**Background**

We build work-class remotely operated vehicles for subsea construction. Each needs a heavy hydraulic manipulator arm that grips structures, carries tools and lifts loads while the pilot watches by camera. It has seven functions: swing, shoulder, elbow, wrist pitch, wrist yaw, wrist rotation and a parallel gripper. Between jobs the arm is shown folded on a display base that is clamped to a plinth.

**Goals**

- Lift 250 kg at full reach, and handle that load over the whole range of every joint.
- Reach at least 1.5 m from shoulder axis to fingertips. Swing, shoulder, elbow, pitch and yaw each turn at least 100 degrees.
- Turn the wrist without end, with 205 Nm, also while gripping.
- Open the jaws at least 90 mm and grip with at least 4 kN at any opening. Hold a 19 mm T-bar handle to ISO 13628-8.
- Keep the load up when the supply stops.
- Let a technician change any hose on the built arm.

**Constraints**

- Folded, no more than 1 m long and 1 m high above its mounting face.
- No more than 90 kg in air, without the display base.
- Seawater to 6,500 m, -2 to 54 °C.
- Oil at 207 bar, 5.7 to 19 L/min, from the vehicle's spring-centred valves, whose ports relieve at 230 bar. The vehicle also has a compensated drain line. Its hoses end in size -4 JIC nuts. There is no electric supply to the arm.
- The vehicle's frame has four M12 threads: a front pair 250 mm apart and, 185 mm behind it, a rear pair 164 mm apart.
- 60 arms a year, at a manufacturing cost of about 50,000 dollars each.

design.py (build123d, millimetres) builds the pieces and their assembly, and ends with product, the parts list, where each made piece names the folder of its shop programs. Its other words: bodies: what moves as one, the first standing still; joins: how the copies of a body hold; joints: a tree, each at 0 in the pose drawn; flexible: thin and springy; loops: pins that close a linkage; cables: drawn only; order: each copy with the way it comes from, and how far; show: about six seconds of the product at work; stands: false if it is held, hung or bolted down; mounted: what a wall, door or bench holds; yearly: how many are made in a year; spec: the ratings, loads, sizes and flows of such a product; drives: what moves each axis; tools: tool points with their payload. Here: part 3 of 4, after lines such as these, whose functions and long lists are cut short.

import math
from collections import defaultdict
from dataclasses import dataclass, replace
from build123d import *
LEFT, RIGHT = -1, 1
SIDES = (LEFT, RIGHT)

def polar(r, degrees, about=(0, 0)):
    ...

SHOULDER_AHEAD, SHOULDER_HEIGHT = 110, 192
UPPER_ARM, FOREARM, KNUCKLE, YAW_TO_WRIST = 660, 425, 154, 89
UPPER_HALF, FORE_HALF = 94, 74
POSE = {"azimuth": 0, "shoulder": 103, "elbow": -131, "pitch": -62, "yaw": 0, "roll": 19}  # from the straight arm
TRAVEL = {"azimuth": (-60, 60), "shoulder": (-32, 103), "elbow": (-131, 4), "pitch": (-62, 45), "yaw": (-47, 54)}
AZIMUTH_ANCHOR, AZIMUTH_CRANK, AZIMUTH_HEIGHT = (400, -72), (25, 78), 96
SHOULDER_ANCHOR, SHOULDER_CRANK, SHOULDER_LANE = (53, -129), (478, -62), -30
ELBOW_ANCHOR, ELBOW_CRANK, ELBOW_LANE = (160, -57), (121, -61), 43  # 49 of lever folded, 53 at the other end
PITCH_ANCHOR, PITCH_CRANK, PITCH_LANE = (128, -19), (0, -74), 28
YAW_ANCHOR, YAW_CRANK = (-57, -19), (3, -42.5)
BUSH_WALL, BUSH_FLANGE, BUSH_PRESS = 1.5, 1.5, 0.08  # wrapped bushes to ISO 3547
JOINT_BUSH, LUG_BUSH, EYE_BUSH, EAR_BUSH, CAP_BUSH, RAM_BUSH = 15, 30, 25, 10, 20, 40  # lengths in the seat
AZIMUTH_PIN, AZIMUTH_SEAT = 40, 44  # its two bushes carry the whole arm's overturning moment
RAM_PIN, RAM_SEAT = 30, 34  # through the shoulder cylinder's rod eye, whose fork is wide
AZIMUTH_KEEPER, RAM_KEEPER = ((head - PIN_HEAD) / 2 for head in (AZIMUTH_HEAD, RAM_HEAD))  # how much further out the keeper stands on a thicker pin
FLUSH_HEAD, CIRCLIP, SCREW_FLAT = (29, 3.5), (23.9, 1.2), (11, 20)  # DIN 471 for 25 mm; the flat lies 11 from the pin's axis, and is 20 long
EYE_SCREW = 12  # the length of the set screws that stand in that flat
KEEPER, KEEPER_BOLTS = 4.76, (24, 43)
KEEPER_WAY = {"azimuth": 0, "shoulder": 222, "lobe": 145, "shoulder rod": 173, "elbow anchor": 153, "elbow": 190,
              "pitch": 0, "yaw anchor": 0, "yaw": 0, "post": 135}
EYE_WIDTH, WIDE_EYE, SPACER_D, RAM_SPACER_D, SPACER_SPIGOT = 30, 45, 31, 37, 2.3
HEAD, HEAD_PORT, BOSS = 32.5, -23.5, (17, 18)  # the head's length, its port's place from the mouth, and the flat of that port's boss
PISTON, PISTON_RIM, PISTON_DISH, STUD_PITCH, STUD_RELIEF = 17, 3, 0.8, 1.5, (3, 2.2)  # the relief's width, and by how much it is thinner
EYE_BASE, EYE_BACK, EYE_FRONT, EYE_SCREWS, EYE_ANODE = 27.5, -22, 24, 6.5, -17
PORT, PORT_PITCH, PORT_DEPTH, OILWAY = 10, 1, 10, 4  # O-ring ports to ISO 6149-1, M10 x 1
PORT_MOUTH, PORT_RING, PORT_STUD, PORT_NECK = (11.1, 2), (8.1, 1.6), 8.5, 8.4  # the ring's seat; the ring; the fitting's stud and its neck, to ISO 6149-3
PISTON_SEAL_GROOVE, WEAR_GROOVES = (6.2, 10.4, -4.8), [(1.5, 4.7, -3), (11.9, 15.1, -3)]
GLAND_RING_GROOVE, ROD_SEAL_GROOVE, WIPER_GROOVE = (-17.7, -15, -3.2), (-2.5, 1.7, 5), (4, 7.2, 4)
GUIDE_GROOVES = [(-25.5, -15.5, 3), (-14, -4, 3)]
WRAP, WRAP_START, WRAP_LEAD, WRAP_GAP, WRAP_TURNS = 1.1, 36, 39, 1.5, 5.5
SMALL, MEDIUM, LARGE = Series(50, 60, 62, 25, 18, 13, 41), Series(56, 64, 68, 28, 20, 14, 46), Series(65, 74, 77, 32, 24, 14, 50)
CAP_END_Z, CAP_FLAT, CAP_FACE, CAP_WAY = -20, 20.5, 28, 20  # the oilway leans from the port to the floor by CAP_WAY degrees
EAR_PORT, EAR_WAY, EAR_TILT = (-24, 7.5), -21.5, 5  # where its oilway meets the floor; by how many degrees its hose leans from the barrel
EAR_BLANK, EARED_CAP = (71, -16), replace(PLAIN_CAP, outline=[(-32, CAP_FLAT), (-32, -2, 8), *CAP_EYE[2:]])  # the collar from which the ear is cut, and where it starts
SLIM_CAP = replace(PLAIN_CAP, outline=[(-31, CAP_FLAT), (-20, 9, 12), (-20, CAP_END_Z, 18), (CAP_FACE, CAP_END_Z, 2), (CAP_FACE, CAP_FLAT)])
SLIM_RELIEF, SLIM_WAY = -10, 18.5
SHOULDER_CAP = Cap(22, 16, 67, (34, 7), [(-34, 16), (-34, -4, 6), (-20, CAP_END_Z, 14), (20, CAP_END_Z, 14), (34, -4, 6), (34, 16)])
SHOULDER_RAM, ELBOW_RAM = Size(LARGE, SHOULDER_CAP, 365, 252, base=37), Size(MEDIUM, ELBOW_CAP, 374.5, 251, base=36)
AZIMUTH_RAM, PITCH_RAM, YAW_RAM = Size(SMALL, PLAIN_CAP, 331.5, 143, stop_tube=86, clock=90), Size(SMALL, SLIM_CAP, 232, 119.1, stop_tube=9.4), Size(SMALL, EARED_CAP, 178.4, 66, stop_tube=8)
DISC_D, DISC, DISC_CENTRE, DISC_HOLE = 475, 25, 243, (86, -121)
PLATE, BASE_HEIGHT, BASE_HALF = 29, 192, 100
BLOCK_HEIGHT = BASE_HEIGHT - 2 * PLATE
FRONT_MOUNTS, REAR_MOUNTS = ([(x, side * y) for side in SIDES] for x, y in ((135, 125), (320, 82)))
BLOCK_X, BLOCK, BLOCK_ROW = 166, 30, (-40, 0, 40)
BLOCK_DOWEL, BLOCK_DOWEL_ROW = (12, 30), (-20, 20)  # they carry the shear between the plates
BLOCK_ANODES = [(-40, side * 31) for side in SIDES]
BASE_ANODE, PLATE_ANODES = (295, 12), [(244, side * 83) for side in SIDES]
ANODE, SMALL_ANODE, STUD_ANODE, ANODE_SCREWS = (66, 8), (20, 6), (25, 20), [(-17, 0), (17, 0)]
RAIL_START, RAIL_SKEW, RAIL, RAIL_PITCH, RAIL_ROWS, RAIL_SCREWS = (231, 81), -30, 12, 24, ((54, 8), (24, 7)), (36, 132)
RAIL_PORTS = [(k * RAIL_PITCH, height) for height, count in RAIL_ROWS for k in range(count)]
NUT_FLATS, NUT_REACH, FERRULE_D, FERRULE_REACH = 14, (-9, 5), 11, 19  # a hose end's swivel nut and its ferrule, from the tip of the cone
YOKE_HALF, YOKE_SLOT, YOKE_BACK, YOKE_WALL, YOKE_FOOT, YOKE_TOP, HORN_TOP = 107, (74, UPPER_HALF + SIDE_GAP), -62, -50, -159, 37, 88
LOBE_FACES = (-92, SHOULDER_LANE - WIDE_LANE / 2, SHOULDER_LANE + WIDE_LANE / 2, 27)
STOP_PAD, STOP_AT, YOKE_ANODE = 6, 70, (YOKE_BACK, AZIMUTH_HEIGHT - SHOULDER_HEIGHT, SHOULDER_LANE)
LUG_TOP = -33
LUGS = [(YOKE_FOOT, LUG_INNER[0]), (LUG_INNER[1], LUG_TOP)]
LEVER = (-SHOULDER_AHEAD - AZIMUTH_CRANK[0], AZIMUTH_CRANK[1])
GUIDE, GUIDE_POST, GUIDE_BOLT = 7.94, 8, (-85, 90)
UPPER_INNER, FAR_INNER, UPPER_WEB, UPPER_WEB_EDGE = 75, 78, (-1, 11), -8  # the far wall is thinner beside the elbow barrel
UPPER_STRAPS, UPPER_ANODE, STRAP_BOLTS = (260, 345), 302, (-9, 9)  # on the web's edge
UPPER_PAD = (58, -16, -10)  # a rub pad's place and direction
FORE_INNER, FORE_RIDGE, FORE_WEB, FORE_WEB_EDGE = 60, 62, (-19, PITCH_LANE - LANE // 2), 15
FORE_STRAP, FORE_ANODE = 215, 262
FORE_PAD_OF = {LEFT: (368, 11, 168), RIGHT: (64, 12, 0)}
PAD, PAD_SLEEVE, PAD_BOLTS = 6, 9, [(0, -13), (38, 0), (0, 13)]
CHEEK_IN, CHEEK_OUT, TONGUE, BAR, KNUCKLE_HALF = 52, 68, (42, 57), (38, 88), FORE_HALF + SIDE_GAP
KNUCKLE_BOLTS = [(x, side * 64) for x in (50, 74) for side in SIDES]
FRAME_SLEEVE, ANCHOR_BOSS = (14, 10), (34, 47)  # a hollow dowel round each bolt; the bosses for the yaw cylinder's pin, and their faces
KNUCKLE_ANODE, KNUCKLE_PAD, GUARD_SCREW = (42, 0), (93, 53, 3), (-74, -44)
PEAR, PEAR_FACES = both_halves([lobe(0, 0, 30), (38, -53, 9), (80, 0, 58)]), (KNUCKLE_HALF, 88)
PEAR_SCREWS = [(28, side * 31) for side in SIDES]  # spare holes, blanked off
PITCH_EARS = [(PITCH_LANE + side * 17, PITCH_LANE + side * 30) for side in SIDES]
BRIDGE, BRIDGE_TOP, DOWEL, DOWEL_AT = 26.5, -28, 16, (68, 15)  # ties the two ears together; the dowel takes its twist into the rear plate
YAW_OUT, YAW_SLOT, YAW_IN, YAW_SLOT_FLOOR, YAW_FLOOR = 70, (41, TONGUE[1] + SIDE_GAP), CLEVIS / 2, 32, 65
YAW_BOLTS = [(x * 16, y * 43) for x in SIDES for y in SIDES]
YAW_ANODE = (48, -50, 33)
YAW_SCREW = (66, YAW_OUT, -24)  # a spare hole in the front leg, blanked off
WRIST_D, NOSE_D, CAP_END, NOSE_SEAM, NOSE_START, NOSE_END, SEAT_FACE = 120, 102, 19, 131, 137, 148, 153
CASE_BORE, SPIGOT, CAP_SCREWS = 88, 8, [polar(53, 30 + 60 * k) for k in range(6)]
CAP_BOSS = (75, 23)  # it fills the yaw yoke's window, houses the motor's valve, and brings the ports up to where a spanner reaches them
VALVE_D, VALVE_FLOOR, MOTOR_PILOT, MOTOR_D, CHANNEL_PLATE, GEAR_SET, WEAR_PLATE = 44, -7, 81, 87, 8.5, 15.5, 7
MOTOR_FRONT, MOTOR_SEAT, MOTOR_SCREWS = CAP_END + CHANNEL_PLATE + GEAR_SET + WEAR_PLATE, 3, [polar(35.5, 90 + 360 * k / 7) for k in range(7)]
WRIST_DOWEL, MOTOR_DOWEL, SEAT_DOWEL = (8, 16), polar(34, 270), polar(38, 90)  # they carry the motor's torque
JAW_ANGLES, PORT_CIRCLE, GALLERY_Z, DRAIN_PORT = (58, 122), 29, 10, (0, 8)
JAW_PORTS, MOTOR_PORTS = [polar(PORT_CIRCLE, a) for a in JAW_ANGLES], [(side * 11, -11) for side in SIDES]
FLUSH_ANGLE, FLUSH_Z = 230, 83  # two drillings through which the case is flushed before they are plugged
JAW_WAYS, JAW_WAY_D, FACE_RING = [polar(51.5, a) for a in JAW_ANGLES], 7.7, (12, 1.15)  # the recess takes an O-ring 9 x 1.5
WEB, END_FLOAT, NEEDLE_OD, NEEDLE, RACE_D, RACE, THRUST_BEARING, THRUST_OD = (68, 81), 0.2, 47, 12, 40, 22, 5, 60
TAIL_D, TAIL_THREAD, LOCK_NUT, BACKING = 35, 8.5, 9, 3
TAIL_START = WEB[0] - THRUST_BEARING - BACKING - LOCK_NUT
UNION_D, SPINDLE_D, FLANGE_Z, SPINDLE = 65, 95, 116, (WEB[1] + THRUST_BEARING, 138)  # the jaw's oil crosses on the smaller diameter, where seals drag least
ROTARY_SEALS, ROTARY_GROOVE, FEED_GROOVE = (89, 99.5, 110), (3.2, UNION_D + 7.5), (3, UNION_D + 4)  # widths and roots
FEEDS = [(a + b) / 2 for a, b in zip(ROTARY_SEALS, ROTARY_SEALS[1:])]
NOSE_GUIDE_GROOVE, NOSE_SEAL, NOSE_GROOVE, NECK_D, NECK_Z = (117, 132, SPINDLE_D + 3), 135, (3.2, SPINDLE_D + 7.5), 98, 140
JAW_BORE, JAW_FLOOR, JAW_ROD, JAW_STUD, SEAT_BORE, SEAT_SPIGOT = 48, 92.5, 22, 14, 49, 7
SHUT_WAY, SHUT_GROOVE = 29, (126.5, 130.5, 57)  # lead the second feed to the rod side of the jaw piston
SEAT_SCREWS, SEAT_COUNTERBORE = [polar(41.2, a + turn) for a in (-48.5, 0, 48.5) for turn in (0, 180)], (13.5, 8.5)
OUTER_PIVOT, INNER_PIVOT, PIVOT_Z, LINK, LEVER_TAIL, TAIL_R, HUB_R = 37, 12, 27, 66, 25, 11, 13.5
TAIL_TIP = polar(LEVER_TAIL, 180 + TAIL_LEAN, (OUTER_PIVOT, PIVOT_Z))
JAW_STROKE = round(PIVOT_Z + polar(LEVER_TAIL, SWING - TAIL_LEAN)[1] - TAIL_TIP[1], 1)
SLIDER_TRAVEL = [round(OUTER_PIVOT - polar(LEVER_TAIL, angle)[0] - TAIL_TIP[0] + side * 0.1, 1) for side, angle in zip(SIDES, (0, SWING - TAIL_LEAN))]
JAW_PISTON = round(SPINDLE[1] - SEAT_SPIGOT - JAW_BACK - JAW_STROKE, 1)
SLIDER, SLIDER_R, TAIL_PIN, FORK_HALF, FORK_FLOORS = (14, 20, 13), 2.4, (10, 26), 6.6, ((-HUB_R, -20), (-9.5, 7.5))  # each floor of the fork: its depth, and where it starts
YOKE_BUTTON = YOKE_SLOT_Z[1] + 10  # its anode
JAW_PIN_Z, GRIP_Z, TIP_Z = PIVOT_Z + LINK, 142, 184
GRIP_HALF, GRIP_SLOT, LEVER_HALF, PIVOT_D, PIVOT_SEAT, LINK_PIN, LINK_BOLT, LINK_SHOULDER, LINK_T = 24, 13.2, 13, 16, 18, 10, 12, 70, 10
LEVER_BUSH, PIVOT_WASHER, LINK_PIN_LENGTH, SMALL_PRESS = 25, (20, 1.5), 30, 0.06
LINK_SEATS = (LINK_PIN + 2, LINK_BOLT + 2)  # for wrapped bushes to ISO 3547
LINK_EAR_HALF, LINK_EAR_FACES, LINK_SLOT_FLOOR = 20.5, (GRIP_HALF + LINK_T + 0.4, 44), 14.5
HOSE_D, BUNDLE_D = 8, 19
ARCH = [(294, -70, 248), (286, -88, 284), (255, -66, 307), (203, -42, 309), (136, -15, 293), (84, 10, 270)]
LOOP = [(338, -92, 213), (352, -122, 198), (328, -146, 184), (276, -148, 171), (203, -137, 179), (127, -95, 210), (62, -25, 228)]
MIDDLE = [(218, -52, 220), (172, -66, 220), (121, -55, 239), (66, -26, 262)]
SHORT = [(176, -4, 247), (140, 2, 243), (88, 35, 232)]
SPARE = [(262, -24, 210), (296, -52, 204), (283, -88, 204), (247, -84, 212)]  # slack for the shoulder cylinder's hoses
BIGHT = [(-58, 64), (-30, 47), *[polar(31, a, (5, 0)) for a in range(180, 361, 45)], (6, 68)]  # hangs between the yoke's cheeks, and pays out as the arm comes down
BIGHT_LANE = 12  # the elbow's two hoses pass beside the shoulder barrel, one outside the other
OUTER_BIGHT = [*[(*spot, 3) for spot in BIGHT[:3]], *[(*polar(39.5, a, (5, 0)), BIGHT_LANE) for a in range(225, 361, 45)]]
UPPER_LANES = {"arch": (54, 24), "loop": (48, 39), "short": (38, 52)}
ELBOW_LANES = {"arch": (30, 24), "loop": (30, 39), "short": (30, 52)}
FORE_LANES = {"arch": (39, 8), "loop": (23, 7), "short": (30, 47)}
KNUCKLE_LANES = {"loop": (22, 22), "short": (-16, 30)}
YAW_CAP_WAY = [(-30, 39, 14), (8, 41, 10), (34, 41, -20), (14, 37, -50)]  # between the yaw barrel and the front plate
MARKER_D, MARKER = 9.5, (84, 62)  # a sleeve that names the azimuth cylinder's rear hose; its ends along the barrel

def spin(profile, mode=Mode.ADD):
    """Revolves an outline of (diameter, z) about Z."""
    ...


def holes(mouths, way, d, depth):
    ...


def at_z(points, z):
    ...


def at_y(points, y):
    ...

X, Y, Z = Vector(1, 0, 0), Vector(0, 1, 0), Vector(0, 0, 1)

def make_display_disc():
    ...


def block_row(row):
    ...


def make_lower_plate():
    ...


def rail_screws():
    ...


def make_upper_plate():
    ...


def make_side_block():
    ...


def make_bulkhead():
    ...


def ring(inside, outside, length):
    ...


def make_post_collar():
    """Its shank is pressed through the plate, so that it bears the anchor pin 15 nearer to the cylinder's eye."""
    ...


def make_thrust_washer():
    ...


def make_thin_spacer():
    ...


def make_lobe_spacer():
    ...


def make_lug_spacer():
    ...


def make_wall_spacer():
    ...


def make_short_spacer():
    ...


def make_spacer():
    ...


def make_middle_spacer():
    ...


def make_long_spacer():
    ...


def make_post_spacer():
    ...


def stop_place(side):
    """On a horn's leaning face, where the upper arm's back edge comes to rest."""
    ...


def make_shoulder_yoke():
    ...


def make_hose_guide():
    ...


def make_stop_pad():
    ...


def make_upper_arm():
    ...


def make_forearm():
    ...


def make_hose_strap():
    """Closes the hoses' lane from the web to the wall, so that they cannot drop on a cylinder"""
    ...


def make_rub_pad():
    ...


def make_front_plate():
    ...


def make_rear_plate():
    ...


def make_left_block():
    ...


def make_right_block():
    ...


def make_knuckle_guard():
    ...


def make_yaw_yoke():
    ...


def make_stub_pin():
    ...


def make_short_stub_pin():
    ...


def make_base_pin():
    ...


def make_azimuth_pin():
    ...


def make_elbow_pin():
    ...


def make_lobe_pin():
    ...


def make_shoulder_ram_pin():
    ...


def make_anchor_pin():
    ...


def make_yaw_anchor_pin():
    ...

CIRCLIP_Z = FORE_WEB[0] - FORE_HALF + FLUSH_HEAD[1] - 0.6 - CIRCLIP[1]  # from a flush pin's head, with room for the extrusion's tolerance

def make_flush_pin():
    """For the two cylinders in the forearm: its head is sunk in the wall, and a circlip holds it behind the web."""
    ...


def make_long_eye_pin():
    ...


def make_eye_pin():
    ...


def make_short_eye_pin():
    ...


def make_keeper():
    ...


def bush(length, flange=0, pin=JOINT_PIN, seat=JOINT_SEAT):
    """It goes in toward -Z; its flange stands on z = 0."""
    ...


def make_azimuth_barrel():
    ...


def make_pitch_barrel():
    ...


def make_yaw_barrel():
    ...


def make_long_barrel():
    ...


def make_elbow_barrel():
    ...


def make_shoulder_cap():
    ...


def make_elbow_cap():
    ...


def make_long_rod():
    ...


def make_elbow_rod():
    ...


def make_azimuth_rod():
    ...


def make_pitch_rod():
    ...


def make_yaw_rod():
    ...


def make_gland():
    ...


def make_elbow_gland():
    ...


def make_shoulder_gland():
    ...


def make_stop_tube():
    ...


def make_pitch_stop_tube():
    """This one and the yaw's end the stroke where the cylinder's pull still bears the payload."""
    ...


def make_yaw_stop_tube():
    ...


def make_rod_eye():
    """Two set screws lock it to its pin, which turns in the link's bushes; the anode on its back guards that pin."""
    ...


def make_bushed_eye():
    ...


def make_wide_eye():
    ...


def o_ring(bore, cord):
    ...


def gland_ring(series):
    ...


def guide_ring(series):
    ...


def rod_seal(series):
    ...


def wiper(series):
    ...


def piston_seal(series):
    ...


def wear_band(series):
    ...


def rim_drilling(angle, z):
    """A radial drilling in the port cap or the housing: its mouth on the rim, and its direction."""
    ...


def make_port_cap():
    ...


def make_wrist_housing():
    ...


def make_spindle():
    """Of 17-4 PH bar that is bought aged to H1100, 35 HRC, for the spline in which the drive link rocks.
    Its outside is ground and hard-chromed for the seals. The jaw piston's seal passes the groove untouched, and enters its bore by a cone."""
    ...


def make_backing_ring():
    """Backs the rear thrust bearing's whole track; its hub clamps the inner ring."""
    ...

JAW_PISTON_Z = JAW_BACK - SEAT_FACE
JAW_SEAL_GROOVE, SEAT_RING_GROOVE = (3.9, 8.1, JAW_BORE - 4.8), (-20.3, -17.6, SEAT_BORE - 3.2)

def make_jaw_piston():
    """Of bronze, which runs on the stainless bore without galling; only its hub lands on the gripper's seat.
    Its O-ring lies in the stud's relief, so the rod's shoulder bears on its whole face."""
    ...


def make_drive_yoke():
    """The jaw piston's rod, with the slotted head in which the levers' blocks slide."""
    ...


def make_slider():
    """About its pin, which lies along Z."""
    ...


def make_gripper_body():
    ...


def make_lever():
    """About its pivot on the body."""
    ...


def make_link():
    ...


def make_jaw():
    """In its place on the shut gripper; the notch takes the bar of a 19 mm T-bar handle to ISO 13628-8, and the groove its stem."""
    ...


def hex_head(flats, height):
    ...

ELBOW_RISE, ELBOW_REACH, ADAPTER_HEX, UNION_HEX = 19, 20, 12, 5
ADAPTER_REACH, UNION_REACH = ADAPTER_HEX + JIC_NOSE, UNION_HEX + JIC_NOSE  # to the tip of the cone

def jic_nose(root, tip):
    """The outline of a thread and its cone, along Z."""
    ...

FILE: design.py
def hose_end():
    """A swivel nut on a crimped ferrule; the fitting's tip is at z = 0."""
    with BuildPart() as end:
        add(Pos(Z=NUT_REACH[0]) * hex_head(NUT_FLATS, NUT_REACH[1] - NUT_REACH[0]))
        spin([(0, NUT_REACH[1]), (FERRULE_D, NUT_REACH[1]), (FERRULE_D, FERRULE_REACH - 1), (FERRULE_D - 1, FERRULE_REACH), (0, FERRULE_REACH)])
        spin(jic_nose(NUT_REACH[0], 0), Mode.SUBTRACT)
        holes([(0, 0, 0)], Z, OILWAY, FERRULE_REACH)
    return end.part


# ================================================================ where each copy goes, in the order of assembly
def on(frame, point=(0, 0, 0), z=Z, x=None):
    return frame * Location(Plane(origin=Vector(point), x_dir=x, z_dir=z))


def point(frame, *place):
    return (frame * Pos(*place)).position


def way(frame, direction):
    return point(frame, direction) - frame.position


def listed(vector):
    return [round(v, 4) for v in vector]


BASE = Pos(0, 0, DISC)
YOKE = on(BASE * Rot(Z=POSE["azimuth"]), (-SHOULDER_AHEAD, 0, SHOULDER_HEIGHT), Y, -X)
UPPER = YOKE * Rot(Z=POSE["shoulder"])
FORE = UPPER * Pos(UPPER_ARM, 0) * Rot(Z=POSE["elbow"])
KNUCK = FORE * Pos(FOREARM, 0) * Rot(Z=POSE["pitch"])
YAW = KNUCK * Pos(KNUCKLE, 0) * Rot(Y=POSE["yaw"])
WRIST = on(YAW, (YAW_TO_WRIST, 0, 0), X, Y)
ROLL = WRIST * Rot(Z=POSE["roll"])
GRIP = ROLL * Pos(Z=SEAT_FACE)
RAIL_FRAME = on(BASE * Pos(*RAIL_START, BASE_HEIGHT) * Rot(Z=RAIL_SKEW), z=-Y, x=X)
AXES = {"azimuth": ("base", "yoke", BASE, Z), "shoulder": ("yoke", "upper arm", YOKE, Z), "elbow": ("upper arm", "forearm", FORE, Z),
        "pitch": ("forearm", "knuckle", KNUCK, Z), "yaw": ("knuckle", "wrist", YAW, Y)}

places, bodies, joins, joints, loops, order = defaultdict(list), {"base": []}, [], [], [], []
benches = [order]


def moves(frame, path):
    """An order step's way in: straight moves from the place outward, in the given frame."""
    return {"path": [listed(way(frame, Vector(move))) for move in path]} if path else {}


def fit(piece, body, place, *path, join=None, to=None, **words):
    """Puts a copy in its place. The path is in the copy's own frame."""
    places[piece].append(place)
    name = f"{piece}-{len(places[piece])}"
    bodies.setdefault(body, []).append(name)
    benches[-1].append({"put": [name], **moves(place, path), **words})
    if join:
        joins.append([name, to, join])
    return name


def begin(group):
    steps = []
    order.append({"group": group, "steps": steps})
    benches.append(steps)
    return group


def end(group):
    """A group stands in the order ahead of the step that takes it."""
    benches.pop()
    order.append(order.pop(next(k for k, step in enumerate(order) if step.get("group") == group)))


def bring(group, frame, *path):
    benches[-1].append({"put": ["@" + group], **moves(frame, path)})


def screw_in(piece, body, frame, mouths, outward, travel):
    return [fit(piece, body, on(frame, mouth, outward), Z * travel) for mouth in mouths]


def press_bush(piece, body, host, frame, mouth, outward, sunk=0):
    """Every bush goes straight in from outside; a plain one is sunk below its seat's mouth."""
    fit(piece, body, on(frame, Vector(mouth) - outward * sunk, outward), Z * 45, join="press", to=host)


def press_dowel(piece, length, body, host, frame, mouths, outward):
    """Half of it stands out."""
    for mouth in mouths:
        fit(piece, body, on(frame, Vector(mouth) - outward * length / 2, outward), Z * length, join="press", to=host)


def screw_fitting(piece, body, seat):
    """It goes into its port with its O-ring on its neck."""
    group = begin(f"{piece.lower()} {len(places[piece]) + 1}")
    fit(piece, body, seat)
    fit("Fitting O-ring", body, seat * Pos(Z=PORT_RING[1] / 2 - PORT_MOUTH[1]), in_place="opened")
    end(group)
    bring(group, seat, Z * 12)


def fix_anode(piece, body, seat, countersunk="Countersunk screw"):
    fit(piece, body, seat, Z * 12)
    if piece == "Stud anode":
        screw_in("Short screw", body, seat, [Z * (STUD_ANODE[1] - 8)], Z, 30)
    else:
        screw_in(countersunk, body, seat, at_z(ANODE_SCREWS, ANODE[1]) if piece == "Anode" else [Z * SMALL_ANODE[1]], Z, 20)


def keep(body, seat):
    fit("Keeper", body, seat, X * 10, Z * 20)
    screw_in("Keeper bolt", body, seat, [(x, 0, KEEPER) for x in KEEPER_BOLTS], Z, 20)


def pin_in(piece, body, frame, head, outward, keeper_way, length, keeper_out=0):
    seat = on(frame, head, outward, keeper_way)
    name = fit(piece, body, seat, Z * (length + 5))
    keep(body, seat * Pos(X=keeper_out))
    return name


def flat_way(name):
    return Vector(*polar(1, KEEPER_WAY[name]))


def space(body, host, centre, width, pair, *then):
    """Presses a spacer into either side of an eye, whose pin lies along the frame's Y."""
    for side, piece in zip(SIDES, pair):
        fit(piece, body, on(centre, Y * side * width / 2, Y * side), join="press", to=host, **moves(centre, [Y * side * 4, *then]))


def hinge(name, parent, child, frame, axis, **words):
    joints.append({"name": name, "type": "hinge", "on": parent, "moves": child, "at": listed(frame.position), "axis": listed(way(frame, axis)), **words})


class Actuator:
    """One of the five joint cylinders, between its anchor pin and its crank pin; side is where its ports look."""

    def __init__(self, joint, size, pieces, anchor, crank, side, spacers, outlets=(Z, -Z), wrapped=False):
        self.joint, self.size, self.pieces, self.parent, self.child = joint, size, pieces, *AXES[joint][:2]
        self.barrel, self.ram = f"{joint} barrel", f"{joint} rod"
        self.length = (crank - anchor).length
        along = (crank - anchor).normalized()
        self.rear = Location(Plane(anchor, side - along * side.dot(along), along))
        self.eye = self.rear * Pos(Z=self.length)
        self.gland = self.rear * Pos(Z=size.mouth) * Rot(Z=size.clock)
        face, z = size.cap.port
        self.ports = [on(self.rear, (face, 0, z), X, outlets[0]), on(self.gland, (size.series.boss, 0, HEAD_PORT), X, outlets[1])]
        self.relief = on(self.rear, (face, 0, SLIM_RELIEF), X) if size.cap is SLIM_CAP else on(self.rear, (-face, 0, z), -X)
        if size.cap is EARED_CAP:
            self.ports[0], self.relief = on(self.rear, (EAR_PORT[0], -EYE_WIDTH / 2, EAR_PORT[1]), -Y, Z.rotate(Axis.Y, -EAR_TILT)), self.ports[0]
        self.spacers, self.wrapped = spacers, wrapped

    def own(self, piece):
        """The small cylinders share their glands and seals; each large one has its own."""
        return piece if self.size.series is SMALL else f"{self.joint.title()} {piece[0].lower()}{piece[1:]}"

    def stroke_at(self, angle):
        """How far the rod stands out beyond its drawn place with the axis at this angle."""
        frame, axis = AXES[self.joint][2:]
        crank = frame.position + (self.eye.position - frame.position).rotate(Axis((0, 0, 0), way(frame, axis)), angle - POSE[self.joint])
        return round((crank - self.rear.position).length - self.length, 2)

    def build(self):
        size, name, (barrel_piece, bar, block, *stop) = self.size, self.joint, self.pieces
        shoulder, sunk = self.eye * Pos(Z=-size.rod - size.base), (EYE_WIDTH - EYE_BUSH) / 2
        piston = shoulder * Pos(Z=-PISTON)
        begin(f"{name} gland")
        fit(self.own("Gland"), self.barrel, self.gland)
        fit(self.own("Gland O-ring"), self.barrel, self.gland * Pos(Z=sum(GLAND_RING_GROOVE[:2]) / 2), -Z * 8)
        for start, _, _ in GUIDE_GROOVES[::-1]:
            fit(self.own("Guide ring"), self.barrel, self.gland * Pos(Z=start - GUIDE_GROOVES[0][0]), in_place="opened")
        for piece in ("Rod seal", "Wiper"):
            fit(self.own(piece), self.barrel, self.gland, Z * 25)
        end(f"{name} gland")
        begin(f"{name} ram")
        self.bar = fit(bar, self.ram, shoulder)
        for piece, lift in (("Piston seal", 0), ("Wear band", 0), ("Wear band", WEAR_GROOVES[1][0] - WEAR_GROOVES[0][0])):
            fit(self.own(piece), self.ram, piston * Pos(Z=lift), in_place="opened")
        for piece in stop:
            fit(piece, self.ram, shoulder, Z * (size.rod + 20), join="glue", to=self.bar)
        bring(f"{name} gland", self.rear, Z * (size.rod + 50))
        self.block = fit(block, self.ram, self.eye, Z * 20)
        end(f"{name} ram")
        begin(f"{name} cylinder")
        self.tube = cap = fit(barrel_piece, self.barrel, self.rear)
        if size.series is not SMALL:
            cap = fit(self.own("Cap"), self.barrel, self.rear, -Z * 10, join="weld", to=self.tube)
        for piece, side in [("Cap bush", side) for side in SIDES] if size.cap is SHOULDER_CAP else [("Eye bush", RIGHT)]:
            press_bush(piece, self.barrel, cap, self.rear, Y * side * size.cap.width / 2, Y * side, sunk)
        space(self.barrel, cap, self.rear, size.cap.width, self.spacers[:2])
        bring(f"{name} ram", self.rear, Z * size.mouth)
        width = WIDE_EYE if block == "Wide eye" else EYE_WIDTH
        if block == "Rod eye":
            fix_anode("Small anode", self.ram, on(self.eye, (EYE_BACK, 0, EYE_ANODE), -X), "Anode screw")
        else:
            press_bush("Ram bush" if block == "Wide eye" else "Eye bush", self.ram, self.block, self.eye, Y * width / 2, Y, sunk)
        space(self.ram, self.block, self.eye, width, self.spacers[2:])
        screw_fitting("Relief valve", self.barrel, self.relief)
        for port in self.ports:
            screw_fitting("Port elbow", self.barrel, port)
        if self.wrapped:  # it grips by its own spring
            fit("Spiral wrap", self.barrel, self.rear * Pos(Z=WRAP_START), join="clamp", to=self.tube, in_place="wound")
        end(f"{name} cylinder")
        hinge(f"{name} anchor", self.parent, self.barrel, self.rear, Y)
        joints.append({"name": f"{name} stroke", "type": "slide", "on": self.barrel, "moves": self.ram, "at": listed(self.gland.position),
                       "axis": listed(way(self.rear, Z)), "range": sorted(map(self.stroke_at, TRAVEL[name]))})
        loops.append({"between": [self.ram, self.child], "at": listed(self.eye.position), "axis": listed(way(self.eye, Y))})

    def pin_eye(self, piece, direction):
        fit(piece, self.ram, on(self.eye, z=Y, x=X), **moves(Location(), [direction * 120]))
        screw_in("Eye screw", self.ram, self.eye, [(SCREW_FLAT[0] + EYE_SCREW, side * EYE_SCREWS, 0) for side in SIDES], X, 30)


azimuth = Actuator("azimuth", AZIMUTH_RAM, ("Azimuth barrel", "Azimuth rod", "Rod eye", "Stop tube"), point(BASE, *AZIMUTH_ANCHOR, AZIMUTH_HEIGHT),
                   point(YOKE, LEVER[0], AZIMUTH_HEIGHT - SHOULDER_HEIGHT, LEVER[1]), -Y, ["Post spacer"] * 2 + ["Short spacer"] * 2, outlets=(Z, -Y))
shoulder = Actuator("shoulder", SHOULDER_RAM, ("Long barrel", "Long rod", "Wide eye"), point(YOKE, *SHOULDER_ANCHOR, SHOULDER_LANE),
                    point(UPPER, *SHOULDER_CRANK, SHOULDER_LANE), way(UPPER, Y), ["Lobe spacer", "Lobe spacer", "Wall spacer", "Lug spacer"])
elbow = Actuator("elbow", ELBOW_RAM, ("Elbow barrel", "Elbow rod", "Bushed eye"), point(UPPER, *ELBOW_ANCHOR, ELBOW_LANE),
                 point(FORE, *ELBOW_CRANK, ELBOW_LANE), way(UPPER, Y), ["Thin spacer", "Middle spacer", "Long spacer", "Thin spacer"], outlets=(-Z, -Z), wrapped=True)
pitch = Actuator("pitch", PITCH_RAM, ("Pitch barrel", "Pitch rod", "Rod eye", "Pitch stop tube"), point(FORE, *PITCH_ANCHOR, PITCH_LANE),
                 point(KNUCK, *PITCH_CRANK, PITCH_LANE), way(FORE, Y), ["Spacer"] * 2 + ["Thin spacer"] * 2, outlets=(-Z, -Z))
yaw = Actuator("yaw", YAW_RAM, ("Yaw barrel", "Yaw rod", "Rod eye", "Yaw stop tube"), point(KNUCK, YAW_ANCHOR[0], 0, YAW_ANCHOR[1]),
               point(YAW, YAW_CRANK[0], 0, YAW_CRANK[1]), way(KNUCK, Z), ["Long spacer"] * 2)
CYLINDERS = (azimuth, shoulder, elbow, pitch, yaw)
yaw.eye *= Rot(Z=180)  # set screws outward
azimuth.eye *= Rot(Z=180)


def rub_pad(body, frame, place, face, outward, in_plan=False):
    x, y, degrees = place
    along = polar(1, degrees)
    seat = on(frame, (x, face, y), outward, (along[0], 0, along[1])) if in_plan else on(frame, (x, y, face), outward, Vector(*along))
    fit("Rub pad", body, seat, Z * 10)
    screw_in("Pad sleeve", body, seat, at_z(PAD_BOLTS, 0), Z, 10)
    screw_in("Keeper bolt", body, seat, at_z(PAD_BOLTS, PAD), Z, 20)


def dress_web(body, frame, web, edge, straps, anode):
    for x in straps:
        seat = on(frame, (x, edge, sum(web) / 2), -Y, X)
        fit("Hose strap", body, seat, Z * 120)
        screw_in("Keeper bolt", body, seat, [(bolt, 0, KEEPER) for bolt in STRAP_BOLTS], Z, 120)
    fix_anode("Stud anode", body, on(frame, (anode, edge, sum(web) / 2), -Y))


def build_base():
    post = BASE * Pos(*AZIMUTH_ANCHOR)
    for side, group in zip(SIDES, ("left side block", "right side block")):
        begin(group)
        frame = on(BASE, (BLOCK_X, side * (BASE_HALF - BLOCK / 2), BASE_HEIGHT / 2), Y * side, X)
        block = fit("Side block", "base", frame)
        for up in SIDES:
            press_dowel("Block dowel", BLOCK_DOWEL[1], "base", block, frame, [(x, up * BLOCK_HEIGHT / 2, 0) for x in BLOCK_DOWEL_ROW], Y * up)
        for place in at_z(BLOCK_ANODES, -BLOCK / 2):
            fix_anode("Small anode", "base", on(frame, place, -Z))
        end(group)
    begin("lower base")
    plate = fit("Lower plate", "base", BASE)
    fit("Post collar", "base", post * Pos(Z=PLATE), Z * 35, join="press", to=plate)
    fix_anode("Anode", "base", BASE * Pos(*BASE_ANODE, PLATE))
    for place in at_z(PLATE_ANODES, PLATE):
        fix_anode("Stud anode", "base", on(BASE, place))
    for group in ("left side block", "right side block"):
        bring(group, BASE, Z * 30)
    screw_in("Block screw", "base", BASE, at_z(block_row(BLOCK_ROW), 13), -Z, 50)
    end("lower base")
    begin("upper base")
    plate = fit("Upper plate", "base", BASE * Pos(Z=BASE_HEIGHT))
    fit("Post collar", "base", on(post, Z * (BASE_HEIGHT - PLATE), -Z), Z * 35, join="press", to=plate)
    fit("Bulkhead", "base", RAIL_FRAME, Y * 20)
    screw_in("Long screw", "base", BASE, at_z(rail_screws(), BASE_HEIGHT - PLATE), -Z, 45)
    screw_in("Bulkhead union", "base", RAIL_FRAME, at_z(RAIL_PORTS, RAIL / 2), Z, 35)
    for place in at_z(PLATE_ANODES, BASE_HEIGHT - PLATE):
        fix_anode("Stud anode", "base", on(BASE, place, -Z))
    end("upper base")
    begin("yoke")
    yoke = fit("Shoulder yoke", "yoke", YOKE)
    for (face, outward), lug in zip(((YOKE_FOOT, -Y), (LUG_TOP, Y)), LUGS):
        press_bush("Lug bush", "yoke", yoke, YOKE, (-SHOULDER_AHEAD, face, 0), outward, lug[1] - lug[0] - LUG_BUSH)
        press_bush("Eye bush", "yoke", yoke, YOKE, (LEVER[0], face, LEVER[1]), outward, lug[1] - lug[0] - EYE_BUSH - 0.5)
    for side in SIDES:
        pad = YOKE * Location(stop_place(side))
        fit("Stop pad", "yoke", pad, Z * 10)
        screw_in("Countersunk screw", "yoke", pad, [Z * STOP_PAD], Z, 20)
    fix_anode("Stud anode", "yoke", on(YOKE, YOKE_ANODE, -X))
    bring("azimuth cylinder", YOKE, -X * 100)
    azimuth.pin_eye("Long eye pin", -Z)
    for face, outward in ((YOKE_FOOT, -Y), (LUG_TOP, Y)):
        fit("Thrust washer", "yoke", on(YOKE, (-SHOULDER_AHEAD, face, 0), outward), Z * 10, join="press", to=yoke)
    end("yoke")
    fit("Display disc", "base", BASE)
    bring("lower base", BASE, Z * 30)
    bring("yoke", BASE, Z * 200)
    bring("upper base", BASE, Z * 22, X * 100)
    screw_in("Block bolt", "base", BASE, at_z(block_row(BLOCK_ROW), BASE_HEIGHT), Z, 55)
    pin_in("Azimuth pin", "base", BASE, Z * BASE_HEIGHT, Z, flat_way("azimuth"), BASE_HEIGHT, AZIMUTH_KEEPER)
    pin_in("Base pin", "base", post, Z * BASE_HEIGHT, Z, flat_way("post"), BASE_HEIGHT)
    screw_in("Mount screw", "base", BASE, at_z(FRONT_MOUNTS, PLATE - 13), Z, 50)
    screw_in("Rear mount screw", "base", BASE, at_z(REAR_MOUNTS, PLATE), Z, 220)


def build_upper_arm():
    begin("upper arm")
    arm = fit("Upper arm", "upper arm", UPPER)
    for side in SIDES:
        press_bush("Joint bush", "upper arm", arm, UPPER, Z * side * UPPER_HALF, Z * side)
    rub_pad("upper arm", UPPER, UPPER_PAD, UPPER_HALF, Z)
    dress_web("upper arm", UPPER, UPPER_WEB, UPPER_WEB_EDGE, UPPER_STRAPS, UPPER_ANODE)
    end("upper arm")
    bring("upper arm", YOKE, (150, 30, 0))
    for side in SIDES:
        pin_in("Stub pin", "yoke", YOKE, Z * side * YOKE_HALF, Z * side, flat_way("shoulder"), 45)
    bring("shoulder cylinder", YOKE, X * 150)
    pin_in("Lobe pin", "yoke", YOKE, (*SHOULDER_ANCHOR, LOBE_FACES[0]), -Z, flat_way("lobe"), 130)
    keep("yoke", on(YOKE, (*SHOULDER_ANCHOR, LOBE_FACES[3]), Z, flat_way("lobe")))
    pin_in("Shoulder cylinder pin", "upper arm", UPPER, (*SHOULDER_CRANK, -UPPER_HALF), -Z, flat_way("shoulder rod"), 110, RAM_KEEPER)
    horns = [Vector(GUIDE_BOLT[0], HORN_TOP, side * GUIDE_BOLT[1]) for side in SIDES]
    screw_in("Guide post", "yoke", YOKE, horns, Y, 12)
    fit("Hose guide", "yoke", on(YOKE, Y * (HORN_TOP + GUIDE_POST), Y, X), -X * 60)
    screw_in("Guide bolt", "yoke", YOKE, [horn + Y * (GUIDE_POST + GUIDE) for horn in horns], Y, 27)


def flush_pin(place):
    seat = FORE * Pos(*place, FORE_HALF - FLUSH_HEAD[1])
    fit("Flush pin", "forearm", seat, Z * 100)
    fit("Circlip", "forearm", seat * Pos(Z=CIRCLIP_Z) * Rot(Z=-90), in_place="opened")


def build_forearm():
    begin("forearm")
    arm = fit("Forearm", "forearm", FORE)
    for side in SIDES:
        for x in (0, FOREARM):
            press_bush("Joint bush", "forearm", arm, FORE, (x, 0, side * FORE_HALF), Z * side)
        rub_pad("forearm", FORE, FORE_PAD_OF[side], side * FORE_HALF, Z * side)
    dress_web("forearm", FORE, FORE_WEB, FORE_WEB_EDGE, [FORE_STRAP], FORE_ANODE)
    bring("knuckle", FORE, (60, -30, 0), X * 300)
    pin_in("Short stub pin", "knuckle", KNUCK, -Z * PEAR_FACES[1], -Z, flat_way("pitch"), 30)
    pin_in("Stub pin", "knuckle", KNUCK, Z * PEAR_FACES[1], Z, flat_way("pitch"), 45)
    flush_pin(PITCH_ANCHOR)
    bring("elbow cylinder", elbow.rear, -Z * 100)
    flush_pin(ELBOW_CRANK)
    end("forearm")
    bring("forearm", UPPER, -Y * 150)
    pin_in("Elbow pin", "upper arm", UPPER, (UPPER_ARM, 0, -UPPER_HALF), -Z, flat_way("elbow"), 200)
    keep("upper arm", on(UPPER, (UPPER_ARM, 0, UPPER_HALF), Z, flat_way("elbow")))
    pin_in("Anchor pin", "upper arm", UPPER, (*ELBOW_ANCHOR, UPPER_HALF), Z, flat_way("elbow anchor"), 95)


def build_knuckle():
    for face, piece in ((LEFT, "Rear plate"), (RIGHT, "Front plate")):
        begin(piece.lower())
        plate = fit(piece, "knuckle", KNUCK)
        press_bush("Joint bush", "knuckle", plate, KNUCK, (KNUCKLE, face * TONGUE[1], 0), Y * face)
        end(piece.lower())
    for side, piece in ((LEFT, "Left block"), (RIGHT, "Right block")):
        begin(piece.lower())
        block = fit(piece, "knuckle", KNUCK)
        for face in SIDES:
            press_dowel("Frame sleeve", FRAME_SLEEVE[1], "knuckle", block, KNUCK, at_y([bolt for bolt in KNUCKLE_BOLTS if bolt[1] * side > 0], face * CHEEK_IN), Y * face)
        end(piece.lower())
    begin("knuckle")
    bring("right block", KNUCK)
    for (inner, face), outward in zip(PITCH_EARS, (-Z, Z)):
        press_bush("Ear bush", "knuckle", block, KNUCK, (*PITCH_CRANK, face), outward, abs(face - inner) - EAR_BUSH - 0.5)
    bring("left block", KNUCK, -Z * 30)
    for side in SIDES:
        screw_in("Set screw", "knuckle", KNUCK, at_z(PEAR_SCREWS, side * PEAR_FACES[1]), Z * side, 12)
    for face, group in ((LEFT, "rear plate"), (RIGHT, "front plate")):
        bring(group, KNUCK, Y * face * 60)
        screw_in("Knuckle bolt", "knuckle", KNUCK, at_y(KNUCKLE_BOLTS, face * CHEEK_OUT), Y * face, 45)
    fit("Dowel", "knuckle", on(KNUCK, at_y([DOWEL_AT], -CHEEK_OUT)[0], Y), -Z * 45, join="press", to=block)
    bring("pitch cylinder", pitch.rear, -Z * 80)
    pitch.pin_eye("Short eye pin", Y)
    bring("yaw cylinder", KNUCK, Z * 4, -X * 300)
    space(yaw.ram, yaw.block, yaw.eye, EYE_WIDTH, ["Short spacer"] * 2, X * 50)
    pin_in("Yaw anchor pin", "knuckle", KNUCK, (YAW_ANCHOR[0], CHEEK_OUT, YAW_ANCHOR[1]), Y, X, 140)
    fit("Knuckle guard", "knuckle", KNUCK, -X * 50)
    for face in SIDES:
        screw_in("Guard screw", "knuckle", KNUCK, at_y([GUARD_SCREW], face * CHEEK_OUT), Y * face, 35)
    fix_anode("Anode", "knuckle", on(KNUCK, at_y([KNUCKLE_ANODE], CHEEK_OUT)[0], Y, X))
    rub_pad("knuckle", KNUCK, KNUCKLE_PAD, CHEEK_OUT, Y, in_plan=True)
    end("knuckle")


def build_gripper():
    begin("drive yoke")
    fit("Drive yoke", "jaw piston", GRIP)
    fix_anode("Small anode", "jaw piston", on(GRIP, (0, SLIDER[2] / 2, YOKE_BUTTON), Y))
    end("drive yoke")
    begin("gripper")
    fit("Gripper body", "spindle", GRIP)
    fit("Seat O-ring", "spindle", GRIP * Pos(Z=sum(SEAT_RING_GROOVE[:2]) / 2), -Z * 10)
    fit("Jaw guide ring", "spindle", GRIP, in_place="opened")
    for piece in ("Jaw rod seal", "Jaw wiper"):
        fit(piece, "spindle", GRIP, Z * 20)
    bring("drive yoke", GRIP, Z * 110)
    fit("Jaw stud O-ring", "jaw piston", GRIP * Pos(Z=JAW_PISTON_Z + JAW_PISTON - STUD_RELIEF[0] / 2), in_place="opened")
    fit("Jaw piston", "jaw piston", GRIP * Pos(Z=JAW_PISTON_Z), -Z * 25)
    fit("Jaw piston seal", "jaw piston", GRIP * Pos(Z=JAW_PISTON_Z), in_place="opened")
    end("gripper")
    for hand, turn in (("first", 0), ("second", 180)):
        half = GRIP * Rot(Z=turn)
        tail = on(half, (TAIL_TIP[0], 0, TAIL_TIP[1]), Y, X)
        begin(f"{hand} lever")
        lever = fit("Jaw lever", f"{hand} lever", half * Pos(OUTER_PIVOT, 0, PIVOT_Z))
        for z in (PIVOT_Z, JAW_PIN_Z):
            fit("Lever bush", f"{hand} lever", on(half, (OUTER_PIVOT, -LEVER_BUSH / 2, z), Y), Z * 30, join="press", to=lever)
        fit("Slider", f"{hand} slider", tail, -X * 20)
        fit("Tail pin", f"{hand} lever", tail * Pos(Z=-TAIL_PIN[1] / 2), Z * 30, join="press", to=lever)
        end(f"{hand} lever")


def hang_link(name, half, face):
    seat = on(half, (INNER_PIVOT, face * (GRIP_HALF + 0.2), PIVOT_Z), Y * face, Z)
    begin(name)
    link = fit("Jaw link", name, seat)
    for piece, x in (("Link bush", 0), ("Link end bush", LINK)):
        fit(piece, name, seat * Pos(X=x), Z * 15, join="press", to=link)
    end(name)
    bring(name, half, Z * 40)
    fit("Link pin", "spindle", on(half, (INNER_PIVOT, face * LINK_EAR_FACES[1], PIVOT_Z), Y * -face), -Z * 35, join="press", to="Gripper body-1")
    hinge(name, "spindle", name, half * Pos(INNER_PIVOT, 0, PIVOT_Z), Y)

def hang_jaws():
    screw_in("Seat screw", "spindle", GRIP, at_z(SEAT_SCREWS, -SEAT_COUNTERBORE[1]), Z, 70)
    sunk = GRIP_HALF - PIVOT_WASHER[1]
    for hand, turn, sign in (("first", 0, 1), ("second", 180, -1)):
        half, front = GRIP * Rot(Z=turn), -sign
        for face in SIDES:
            links = f"{hand} {'front' if face == front else 'back'} link"
            hang_link(links, half, face)
            loops.append({"between": [links, f"{hand} jaw"], "at": listed(point(half, INNER_PIVOT, face * GRIP_HALF, JAW_PIN_Z)), "axis": listed(way(half, Y))})
        bring(f"{hand} lever", half, X * 50)
        fit("Jaw", f"{hand} jaw", half, (20, 0, 60))
        for body, z in (("spindle", PIVOT_Z), (f"{hand} jaw", JAW_PIN_Z)):
            fit("Pivot pin", body, on(half, (OUTER_PIVOT, -sunk, z), Y), Z * 55)
            for face in SIDES:
                seat = on(half, (OUTER_PIVOT, face * sunk, z), Y * face)
                fit("Pivot washer", body, seat, Z * 10)
                screw_in("Pin screw", body, seat, [Z * PIVOT_WASHER[1]], Z, 20)
        screw_in("Link bolt", f"{hand} jaw", half, [(INNER_PIVOT, front * LINK_SHOULDER / 2, JAW_PIN_Z)], Y * front, 80)
        screw_in("Link nut", f"{hand} jaw", half, [(INNER_PIVOT, -front * LINK_SHOULDER / 2, JAW_PIN_Z)], Y * -front, 25)
        hinge(f"{hand} lever", "spindle", f"{hand} lever", half * Pos(OUTER_PIVOT, 0, PIVOT_Z), Y)
        hinge(f"{hand} jaw", f"{hand} lever", f"{hand} jaw", half * Pos(OUTER_PIVOT, 0, JAW_PIN_Z), Y)
        tail = listed(point(half, TAIL_TIP[0], 0, TAIL_TIP[1]))
        joints.append({"name": f"{hand} slider", "type": "slide", "on": "jaw piston", "moves": f"{hand} slider", "at": tail, "axis": listed(way(half, X)), "range": SLIDER_TRAVEL})
        loops.append({"between": [f"{hand} slider", f"{hand} lever"], "at": tail, "axis": listed(way(half, Y))})
    for face in SIDES:
        seat = on(GRIP, (0, face * LINK_EAR_FACES[1], PIVOT_Z), Y * face)
        fit("Pin washer", "spindle", seat, Z * 20)  # covers the ends of both link pins
        screw_in("Pin screw", "spindle", seat, [Z * 2], Z, 30)


def plug(host, angle, z):
    mouth, inward = rim_drilling(angle, z)
    fit("Oilway plug", "wrist", on(WRIST, mouth + inward * 0.2, inward), -Z * 10, join="press", to=host)


def build_wrist():
    begin("spindle")
    spindle = fit("Spindle", "spindle", ROLL)
    fit("Oilway plug", "spindle", on(ROLL, (SHUT_WAY, 0, SPINDLE[1] - 0.2), -Z), -Z * 10, join="press", to=spindle)
    press_dowel("Wrist dowel", WRIST_DOWEL[1], "spindle", spindle, ROLL, at_z([SEAT_DOWEL], SPINDLE[1]), Z)
    fit("Inner ring", "spindle", ROLL * Pos(Z=SPINDLE[0] - RACE), -Z * 45)
    fit("Thrust bearing", "spindle", ROLL * Pos(Z=WEB[1]), -Z * 45)
    end("spindle")
    begin("motor")
    cap = fit("Port cap", "wrist", WRIST)
    fit("Cap O-ring", "wrist", WRIST * Pos(Z=CAP_END + 3.85), Z * 12)
    for place in at_z(MOTOR_PORTS, VALVE_FLOOR) + at_z(JAW_WAYS, CAP_END):
        fit("Port O-ring", "wrist", WRIST * Pos(place) * Pos(Z=-FACE_RING[1] / 2), Z * 40)
    press_dowel("Wrist dowel", WRIST_DOWEL[1], "wrist", cap, WRIST, at_z([MOTOR_DOWEL], CAP_END), Z)
    fit("Motor stator", "wrist", WRIST, Z * 40)
    fit("Motor rotor", "spindle", ROLL)
    benches[-1][-2]["put"] += benches[-1].pop()["put"]
    screw_in("Long screw", "wrist", WRIST, at_z(MOTOR_SCREWS, MOTOR_FRONT - MOTOR_SEAT), Z, 45)
    for angle in (*JAW_ANGLES, FLUSH_ANGLE):
        plug(cap, angle, GALLERY_Z)
    end("motor")
    begin("wrist")
    housing = fit("Wrist housing", "wrist", WRIST)
    fit("Needle bearing", "wrist", WRIST * Pos(Z=(sum(WEB) - END_FLOAT - NEEDLE) / 2), -Z * 70, join="press", to=housing)
    for kind, z in (*[("Rotary", z) for z in ROTARY_SEALS], ("Nose", NOSE_SEAL)):
        for piece in ("O-ring", "seal"):
            fit(f"{kind} {piece}", "wrist", WRIST * Pos(Z=z), in_place="opened")
    fit("Nose guide ring", "wrist", WRIST, in_place="opened")
    for angle, z in (*zip(JAW_ANGLES, FEEDS), (FLUSH_ANGLE, FLUSH_Z)):
        plug(housing, angle, z)
    bring("spindle", WRIST, Z * 110)
    fit("Thrust bearing", "spindle", ROLL * Pos(Z=WEB[0] - THRUST_BEARING), -Z * 60)
    fit("Backing ring", "spindle", ROLL * Pos(Z=TAIL_START + LOCK_NUT), -Z * 60)
    fit("Lock nut", "spindle", on(ROLL, Z * (TAIL_START + LOCK_NUT), -Z), Z * 50)
    bring("motor", WRIST, -Z * 70)
    screw_in("Short screw", "wrist", WRIST, at_z(CAP_SCREWS, 7), -Z, 40)
    bring("gripper", WRIST, Z * 70)
    hang_jaws()
    bring("yaw yoke", WRIST, -Z * 50)
    screw_in("Frame bolt", "wrist", WRIST, at_z(YAW_BOLTS, YAW_FLOOR - YAW_TO_WRIST), -Z, 40)
    for port in at_z([DRAIN_PORT, *MOTOR_PORTS, *JAW_PORTS], -CAP_BOSS[1]):
        screw_fitting("Port adapter", "wrist", on(WRIST, port, -Z))
    end("wrist")


def build_yaw_yoke():
    begin("yaw yoke")
    yoke = fit("Yaw yoke", "wrist", YAW)
    for face in SIDES:
        press_bush("Ear bush", "wrist", yoke, YAW, (YAW_CRANK[0], face * YAW_SLOT[0], YAW_CRANK[1]), Y * face, 0.5)
    fix_anode("Stud anode", "wrist", on(YAW, YAW_ANODE))
    screw_in("Set screw", "wrist", YAW, [YAW_SCREW], Y, 12)
    end("yaw yoke")


def hang_wrist():
    bring("wrist", YAW, X * 70)
    for face in SIDES:
        pin_in("Stub pin", "wrist", YAW, Y * face * YAW_OUT, Y * face, X, 45)
    yaw.pin_eye("Eye pin", -X)


for cylinder in CYLINDERS:
    cylinder.build()
build_knuckle()
build_yaw_yoke()
build_gripper()
build_wrist()
build_base()
build_upper_arm()
build_forearm()
hang_wrist()

for name, (parent, child, frame, axis) in AXES.items():
    hinge(name, parent, child, frame, axis, range=[limit - POSE[name] for limit in TRAVEL[name]])
hinge("roll", "wrist", "spindle", WRIST, Z)
joints.append({"name": "grip", "type": "slide", "on": "spindle", "moves": "jaw piston", "at": listed(GRIP.position), "axis": listed(way(GRIP, Z)), "range": [0, JAW_STROKE]})
joints.sort(key=lambda joint: joint["name"] not in (*POSE, "grip"))


# ================================================================ hoses
def stations(body, frame, *spots):
    return [(body, point(frame, *spot)) for spot in spots]


def headings(route, first=None, last=None):
    """A smooth direction at each station of a route; on either side of the elbow it is that of the link, so the hoses pass round the pin."""
    legs = [(b - a).normalized() for (_, a), (_, b) in zip(route, route[1:])]
    ways = [first or legs[0], *[(a + b).normalized() for a, b in zip(legs, legs[1:])], last or legs[-1]]
    for k, ((before, _), (after, _)) in enumerate(zip(route, route[1:])):
        if (before, after) == AXES["elbow"][:2]:
            ways[k:k + 2] = way(UPPER, X), way(FORE, X)
    return ways


def strands(route, count, clock=0):
    """The routes of hoses that lie side by side round a bundle's centre line."""
    radius, across, lanes = 0.51 * HOSE_D / math.sin(math.pi / count), Z, [[] for _ in range(count)]
    for (body, centre), heading in zip(route, headings(route)):
        across = (across - heading * across.dot(heading)).normalized()
        for k, lane in enumerate(lanes):
            a, b = polar(radius, clock + 360 * k / count)
            lane.append((body, centre + across * a + heading.cross(across) * b))
    return lanes


def cable(d, route, first=None, last=None):
    return {"d": d, "finish": "black plastic", "through": [[body, listed(spot), listed(heading)] for (body, spot), heading in zip(route, headings(route, first, last))]}


# By union: how a hose's far nut is led to a fitting that lies inside a link, as moves outward in that link's frame
NUT_WAYS = {9: (BASE, (Z - Y) * 100), 10: (YOKE, Z * 20, -Y * 90), 11: (UPPER, -X * 20, Y * 200), 3: (UPPER, Y * 20, X * 320), 5: (FORE, Z * 16, X * 80, Y * 120),
            6: (KNUCK, Y * 8, -Z * 120), 13: (YAW, -Y * 6, Z * 120), 14: (YAW, Y * 6, Z * 120)}


def hose(union, route, body, tip):
    """From a bulkhead union to a fitting, whose cone points along the tip's Z. Its two nuts are screwed on last, on the finished arm."""
    first = RAIL_FRAME * Pos(*RAIL_PORTS[union], RAIL / 2 + UNION_REACH)
    fit("Hose end", "base", first, Z * 12)
    frame, *way_in = NUT_WAYS.get(union, [tip])
    fit("Hose end", body, tip, **moves(Location(), [way(tip, Z * 12), *[way(frame, move) for move in way_in]]))
    return cable(HOSE_D, [("base", point(first, Z * FERRULE_REACH)), *route, (body, point(tip, Z * FERRULE_REACH))], way(first, Z), -way(tip, Z))


def to_cylinder(ram, end, union, route):
    return hose(union, route, ram.barrel, on(ram.ports[end], (ELBOW_REACH, 0, ELBOW_RISE), X, Z))


def to_wrist(port, union, route):
    return hose(union, route, "wrist", on(WRIST, (*port, -CAP_BOSS[1] - ADAPTER_REACH), -Z))


def past_shoulder(loop, lane):
    v, w = UPPER_LANES[lane]
    return [*stations("base", BASE, *loop), *stations("yoke", YOKE, (-112, 26 + v * 0.9, w), *at_z(BIGHT, w)), *stations("upper arm", UPPER, (120, v - 10, w), (170, v, w), (240, v, w))]


def past_elbow(loop, lane):
    return [*past_shoulder(loop, lane), *stations("upper arm", UPPER, (570, *UPPER_LANES[lane]), (UPPER_ARM - 3, *ELBOW_LANES[lane])),
            *stations("forearm", FORE, (2, *ELBOW_LANES[lane]), (60, *FORE_LANES[lane]))]


def past_pitch(lane):
    y, z = KNUCKLE_LANES[lane]
    return [*stations("forearm", FORE, *[(x, *FORE_LANES[lane]) for x in (110, FORE_STRAP, 300)]), *stations("knuckle", KNUCK, (-15, y, z + 4), (60, y, z), (KNUCKLE - 45, y * 0.6, z - 2))]


def lay_hoses():
    arch = strands(past_elbow(ARCH, "arch"), 4, 45)
    loop = strands(past_elbow(LOOP, "loop") + past_pitch("loop"), 3)
    short = strands(past_elbow(SHORT, "short") + past_pitch("short"), 2, 90)
    middle = strands(stations("base", BASE, *MIDDLE) + stations("yoke", YOKE, (-112, 62, -12)), 4, 45)
    spare = strands(stations("base", BASE, *SPARE), 2)
    up_the_arm = stations("upper arm", UPPER, (120, 22, 33), (200, 24, 42), (360, 21, 45))
    down_the_yoke = stations("yoke", YOKE, (-52, 58, SHOULDER_LANE), (-27, 32, SHOULDER_LANE), (-23, -45, SHOULDER_LANE))
    round_the_anchor = stations("yoke", YOKE, (-52, 64, -42), (-26, 36, -50), (-26, -60, -52), *[(-11 - a / 12, *polar(23, a + 90, (-128, -30))) for a in range(180, -1, -45)])
    marked = to_cylinder(azimuth, 0, 9, stations("base", BASE, (222, -18, 196), (256, -58, 140)) +
                         stations(azimuth.barrel, azimuth.rear, *[(CAP_FACE + ELBOW_RISE, 0, z) for z in MARKER]))
    return [marked,
            to_cylinder(azimuth, 1, 8, stations("base", BASE, (190, 6, 211), (163, -36, 186), (135, -34, 157))),
            to_cylinder(shoulder, 0, 10, spare[0] + middle[2] + down_the_yoke),
            to_cylinder(shoulder, 1, 11, spare[1] + middle[1] + round_the_anchor + stations(shoulder.barrel, shoulder.rear, (39, 20, 60), (40, 19, 130), (44, 16, 195))),
            to_cylinder(elbow, 0, 2, middle[3] + stations("yoke", YOKE, *OUTER_BIGHT, (34, 66, 30))),
            to_cylinder(elbow, 1, 3, middle[0] + stations("yoke", YOKE, *at_z(BIGHT[:-1], BIGHT_LANE), (*BIGHT[-1], 18)) + up_the_arm),
            to_cylinder(pitch, 0, 4, arch[0][:-1] + stations("forearm", FORE, (55, 23, 24))),
            to_cylinder(pitch, 1, 5, arch[1] + stations("forearm", FORE, (150, 32, 16), (215, 27, 19))),
            to_cylinder(yaw, 0, 6, arch[2] + stations("forearm", FORE, (300, 40, 9)) + stations("knuckle", KNUCK, *YAW_CAP_WAY)),
            to_cylinder(yaw, 1, 7, arch[3] + stations("forearm", FORE, (300, 32, 14)) + stations("knuckle", KNUCK, (-24, -4, 24))),
            *[to_wrist(port, union, route) for port, union, route in zip([DRAIN_PORT, *MOTOR_PORTS], (12, 13, 14), loop)],
            *[to_wrist(port, union, route) for port, union, route in zip(JAW_PORTS, (0, 1), short)],
            {"d": MARKER_D, "finish": "white plastic", "through": marked["through"][-3:-1]},
            *[cable(BUNDLE_D, stations("base", BASE, *wrapped)) for wrapped in (ARCH, LOOP, MIDDLE)]]


# Supply: oil at 207 bar, 5.7 to 19 L/min, from the vehicle's valve pack; spring-centred valves hold each axis and an isolation valve stops the arm.
# The pack's work ports relieve at 230 bar; each barrel's own valve opens to the sea at 260 bar, should they not.
# The arm has no electrics. Bulkhead unions, upper row: jaw open and shut, elbow, pitch, yaw; lower row: azimuth, shoulder, case drain, wrist motor.
hoses = lay_hoses()


# ================================================================ the product
def copies(piece, part):
    return [place * part for place in places[piece]]


if __name__ == "__main__":
    assembly = Compound(children=[
        *copies("Display disc", make_display_disc()),  # Display disc
        *copies("Lower plate", make_lower_plate()),  # Lower plate
        *copies("Upper plate", make_upper_plate()),  # Upper plate
        *copies("Side block", make_side_block()),  # Side block
        *copies("Bulkhead", make_bulkhead()),  # Bulkhead
        *copies("Post collar", make_post_collar()),  # Post collar
        *copies("Thrust washer", make_thrust_washer()),  # Thrust washer
        *copies("Spacer", make_spacer()),  # Spacer
        *copies("Short spacer", make_short_spacer()),  # Short spacer
        *copies("Middle spacer", make_middle_spacer()),  # Middle spacer
        *copies("Thin spacer", make_thin_spacer()),  # Thin spacer
        *copies("Lobe spacer", make_lobe_spacer()),  # Lobe spacer
        *copies("Lug spacer", make_lug_spacer()),  # Lug spacer
        *copies("Wall spacer", make_wall_spacer()),  # Wall spacer
        *copies("Post spacer", make_post_spacer()),  # Post spacer
        *copies("Long spacer", make_long_spacer()),  # Long spacer
        *copies("Shoulder yoke", make_shoulder_yoke()),  # Shoulder yoke
        *copies("Hose guide", make_hose_guide()),  # Hose guide
        *copies("Stop pad", make_stop_pad()),  # Stop pad
        *copies("Upper arm", make_upper_arm()),  # Upper arm
        *copies("Forearm", make_forearm()),  # Forearm
        *copies("Hose strap", make_hose_strap()),  # Hose strap
        *copies("Rub pad", make_rub_pad()),  # Rub pad
        *copies("Front plate", make_front_plate()),  # Front plate
        *copies("Rear plate", make_rear_plate()),  # Rear plate
        *copies("Left block", make_left_block()),  # Left block
        *copies("Right block", make_right_block()),  # Right block
        *copies("Knuckle guard", make_knuckle_guard()),  # Knuckle guard
        *copies("Yaw yoke", make_yaw_yoke()),  # Yaw yoke
        *copies("Stub pin", make_stub_pin()),  # Stub pin
        *copies("Short stub pin", make_short_stub_pin()),  # Short stub pin
        *copies("Base pin", make_base_pin()),  # Base pin
        *copies("Azimuth pin", make_azimuth_pin()),  # Azimuth pin
        *copies("Lobe pin", make_lobe_pin()),  # Lobe pin
        *copies("Elbow pin", make_elbow_pin()),  # Elbow pin
        *copies("Flush pin", make_flush_pin()),  # Flush pin
        *copies("Shoulder cylinder pin", make_shoulder_ram_pin()),  # Shoulder cylinder pin
        *copies("Anchor pin", make_anchor_pin()),  # Anchor pin
        *copies("Yaw anchor pin", make_yaw_anchor_pin()),  # Yaw anchor pin
        *copies("Long eye pin", make_long_eye_pin()),  # Long eye pin
        *copies("Eye pin", make_eye_pin()),  # Eye pin
        *copies("Short eye pin", make_short_eye_pin()),  # Short eye pin
        *copies("Keeper", make_keeper()),  # Keeper
        *copies("Long barrel", make_long_barrel()),  # Long barrel
        *copies("Shoulder cap", make_shoulder_cap()),  # Shoulder cap
        *copies("Elbow barrel", make_elbow_barrel()),  # Elbow barrel
        *copies("Elbow cap", make_elbow_cap()),  # Elbow cap
        *copies("Azimuth barrel", make_azimuth_barrel()),  # Azimuth barrel
        *copies("Pitch barrel", make_pitch_barrel()),  # Pitch barrel
        *copies("Yaw barrel", make_yaw_barrel()),  # Yaw barrel
        *copies("Long rod", make_long_rod()),  # Long rod
        *copies("Elbow rod", make_elbow_rod()),  # Elbow rod
        *copies("Azimuth rod", make_azimuth_rod()),  # Azimuth rod
        *copies("Pitch rod", make_pitch_rod()),  # Pitch rod
        *copies("Yaw rod", make_yaw_rod()),  # Yaw rod
        *copies("Gland", make_gland()),  # Gland
        *copies("Elbow gland", make_elbow_gland()),  # Elbow gland
        *copies("Shoulder gland", make_shoulder_gland()),  # Shoulder gland
        *copies("Stop tube", make_stop_tube()),  # Stop tube
        *copies("Pitch stop tube", make_pitch_stop_tube()),  # Pitch stop tube
        *copies("Yaw stop tube", make_yaw_stop_tube()),  # Yaw stop tube
        *copies("Rod eye", make_rod_eye()),  # Rod eye
        *copies("Bushed eye", make_bushed_eye()),  # Bushed eye
        *copies("Wide eye", make_wide_eye()),  # Wide eye
        *copies("Port cap", make_port_cap()),  # Port cap
        *copies("Wrist housing", make_wrist_housing()),  # Wrist housing
        *copies("Spindle", make_spindle()),  # Spindle
        *copies("Backing ring", make_backing_ring()),  # Backing ring
        *copies("Jaw piston", make_jaw_piston()),  # Jaw piston
        *copies("Drive yoke", make_drive_yoke()),  # Drive yoke
        *copies("Slider", make_slider()),  # Slider
        *copies("Gripper body", make_gripper_body()),  # Gripper body
        *copies("Jaw lever", make_lever()),  # Jaw lever
        *copies("Jaw link", make_link()),  # Jaw link
        *copies("Jaw", make_jaw()),  # Jaw
        *copies("Joint bush", bush(JOINT_BUSH, BUSH_FLANGE)),  # Joint bush
        *copies("Lug bush", bush(LUG_BUSH, 0, AZIMUTH_PIN, AZIMUTH_SEAT)),  # Lug bush
        *copies("Eye bush", bush(EYE_BUSH)),  # Eye bush
        *copies("Ear bush", bush(EAR_BUSH)),  # Ear bush
        *copies("Cap bush", bush(CAP_BUSH)),  # Cap bush
        *copies("Ram bush", bush(RAM_BUSH, 0, RAM_PIN, RAM_SEAT)),  # Ram bush
        *copies("Lever bush", ring(PIVOT_D + 0.02, PIVOT_SEAT + SMALL_PRESS, LEVER_BUSH)),  # Lever bush
        *copies("Link bush", ring(LINK_PIN + 0.04, LINK_SEATS[0] + SMALL_PRESS, LINK_T)),  # Link bush
        *copies("Link end bush", ring(LINK_BOLT + 0.02, LINK_SEATS[1] + SMALL_PRESS, LINK_T)),  # Link end bush
        *copies("Jaw stud O-ring", o_ring(JAW_STUD - STUD_RELIEF[1], 1.5)),  # Jaw stud O-ring
        *copies("Fitting O-ring", o_ring(PORT_NECK, PORT_RING[1])),  # Fitting O-ring
        *copies("Gland O-ring", gland_ring(SMALL)),  # Gland O-ring
        *copies("Guide ring", guide_ring(SMALL)),  # Guide ring
        *copies("Rod seal", rod_seal(SMALL)),  # Rod seal
        *copies("Wiper", wiper(SMALL)),  # Wiper
        *copies("Piston seal", piston_seal(SMALL)),  # Piston seal
        *copies("Wear band", wear_band(SMALL)),  # Wear band
        *copies("Elbow gland O-ring", gland_ring(MEDIUM)),  # Elbow gland O-ring
        *copies("Elbow guide ring", guide_ring(MEDIUM)),  # Elbow guide ring
        *copies("Elbow rod seal", rod_seal(MEDIUM)),  # Elbow rod seal
        *copies("Elbow wiper", wiper(MEDIUM)),  # Elbow wiper
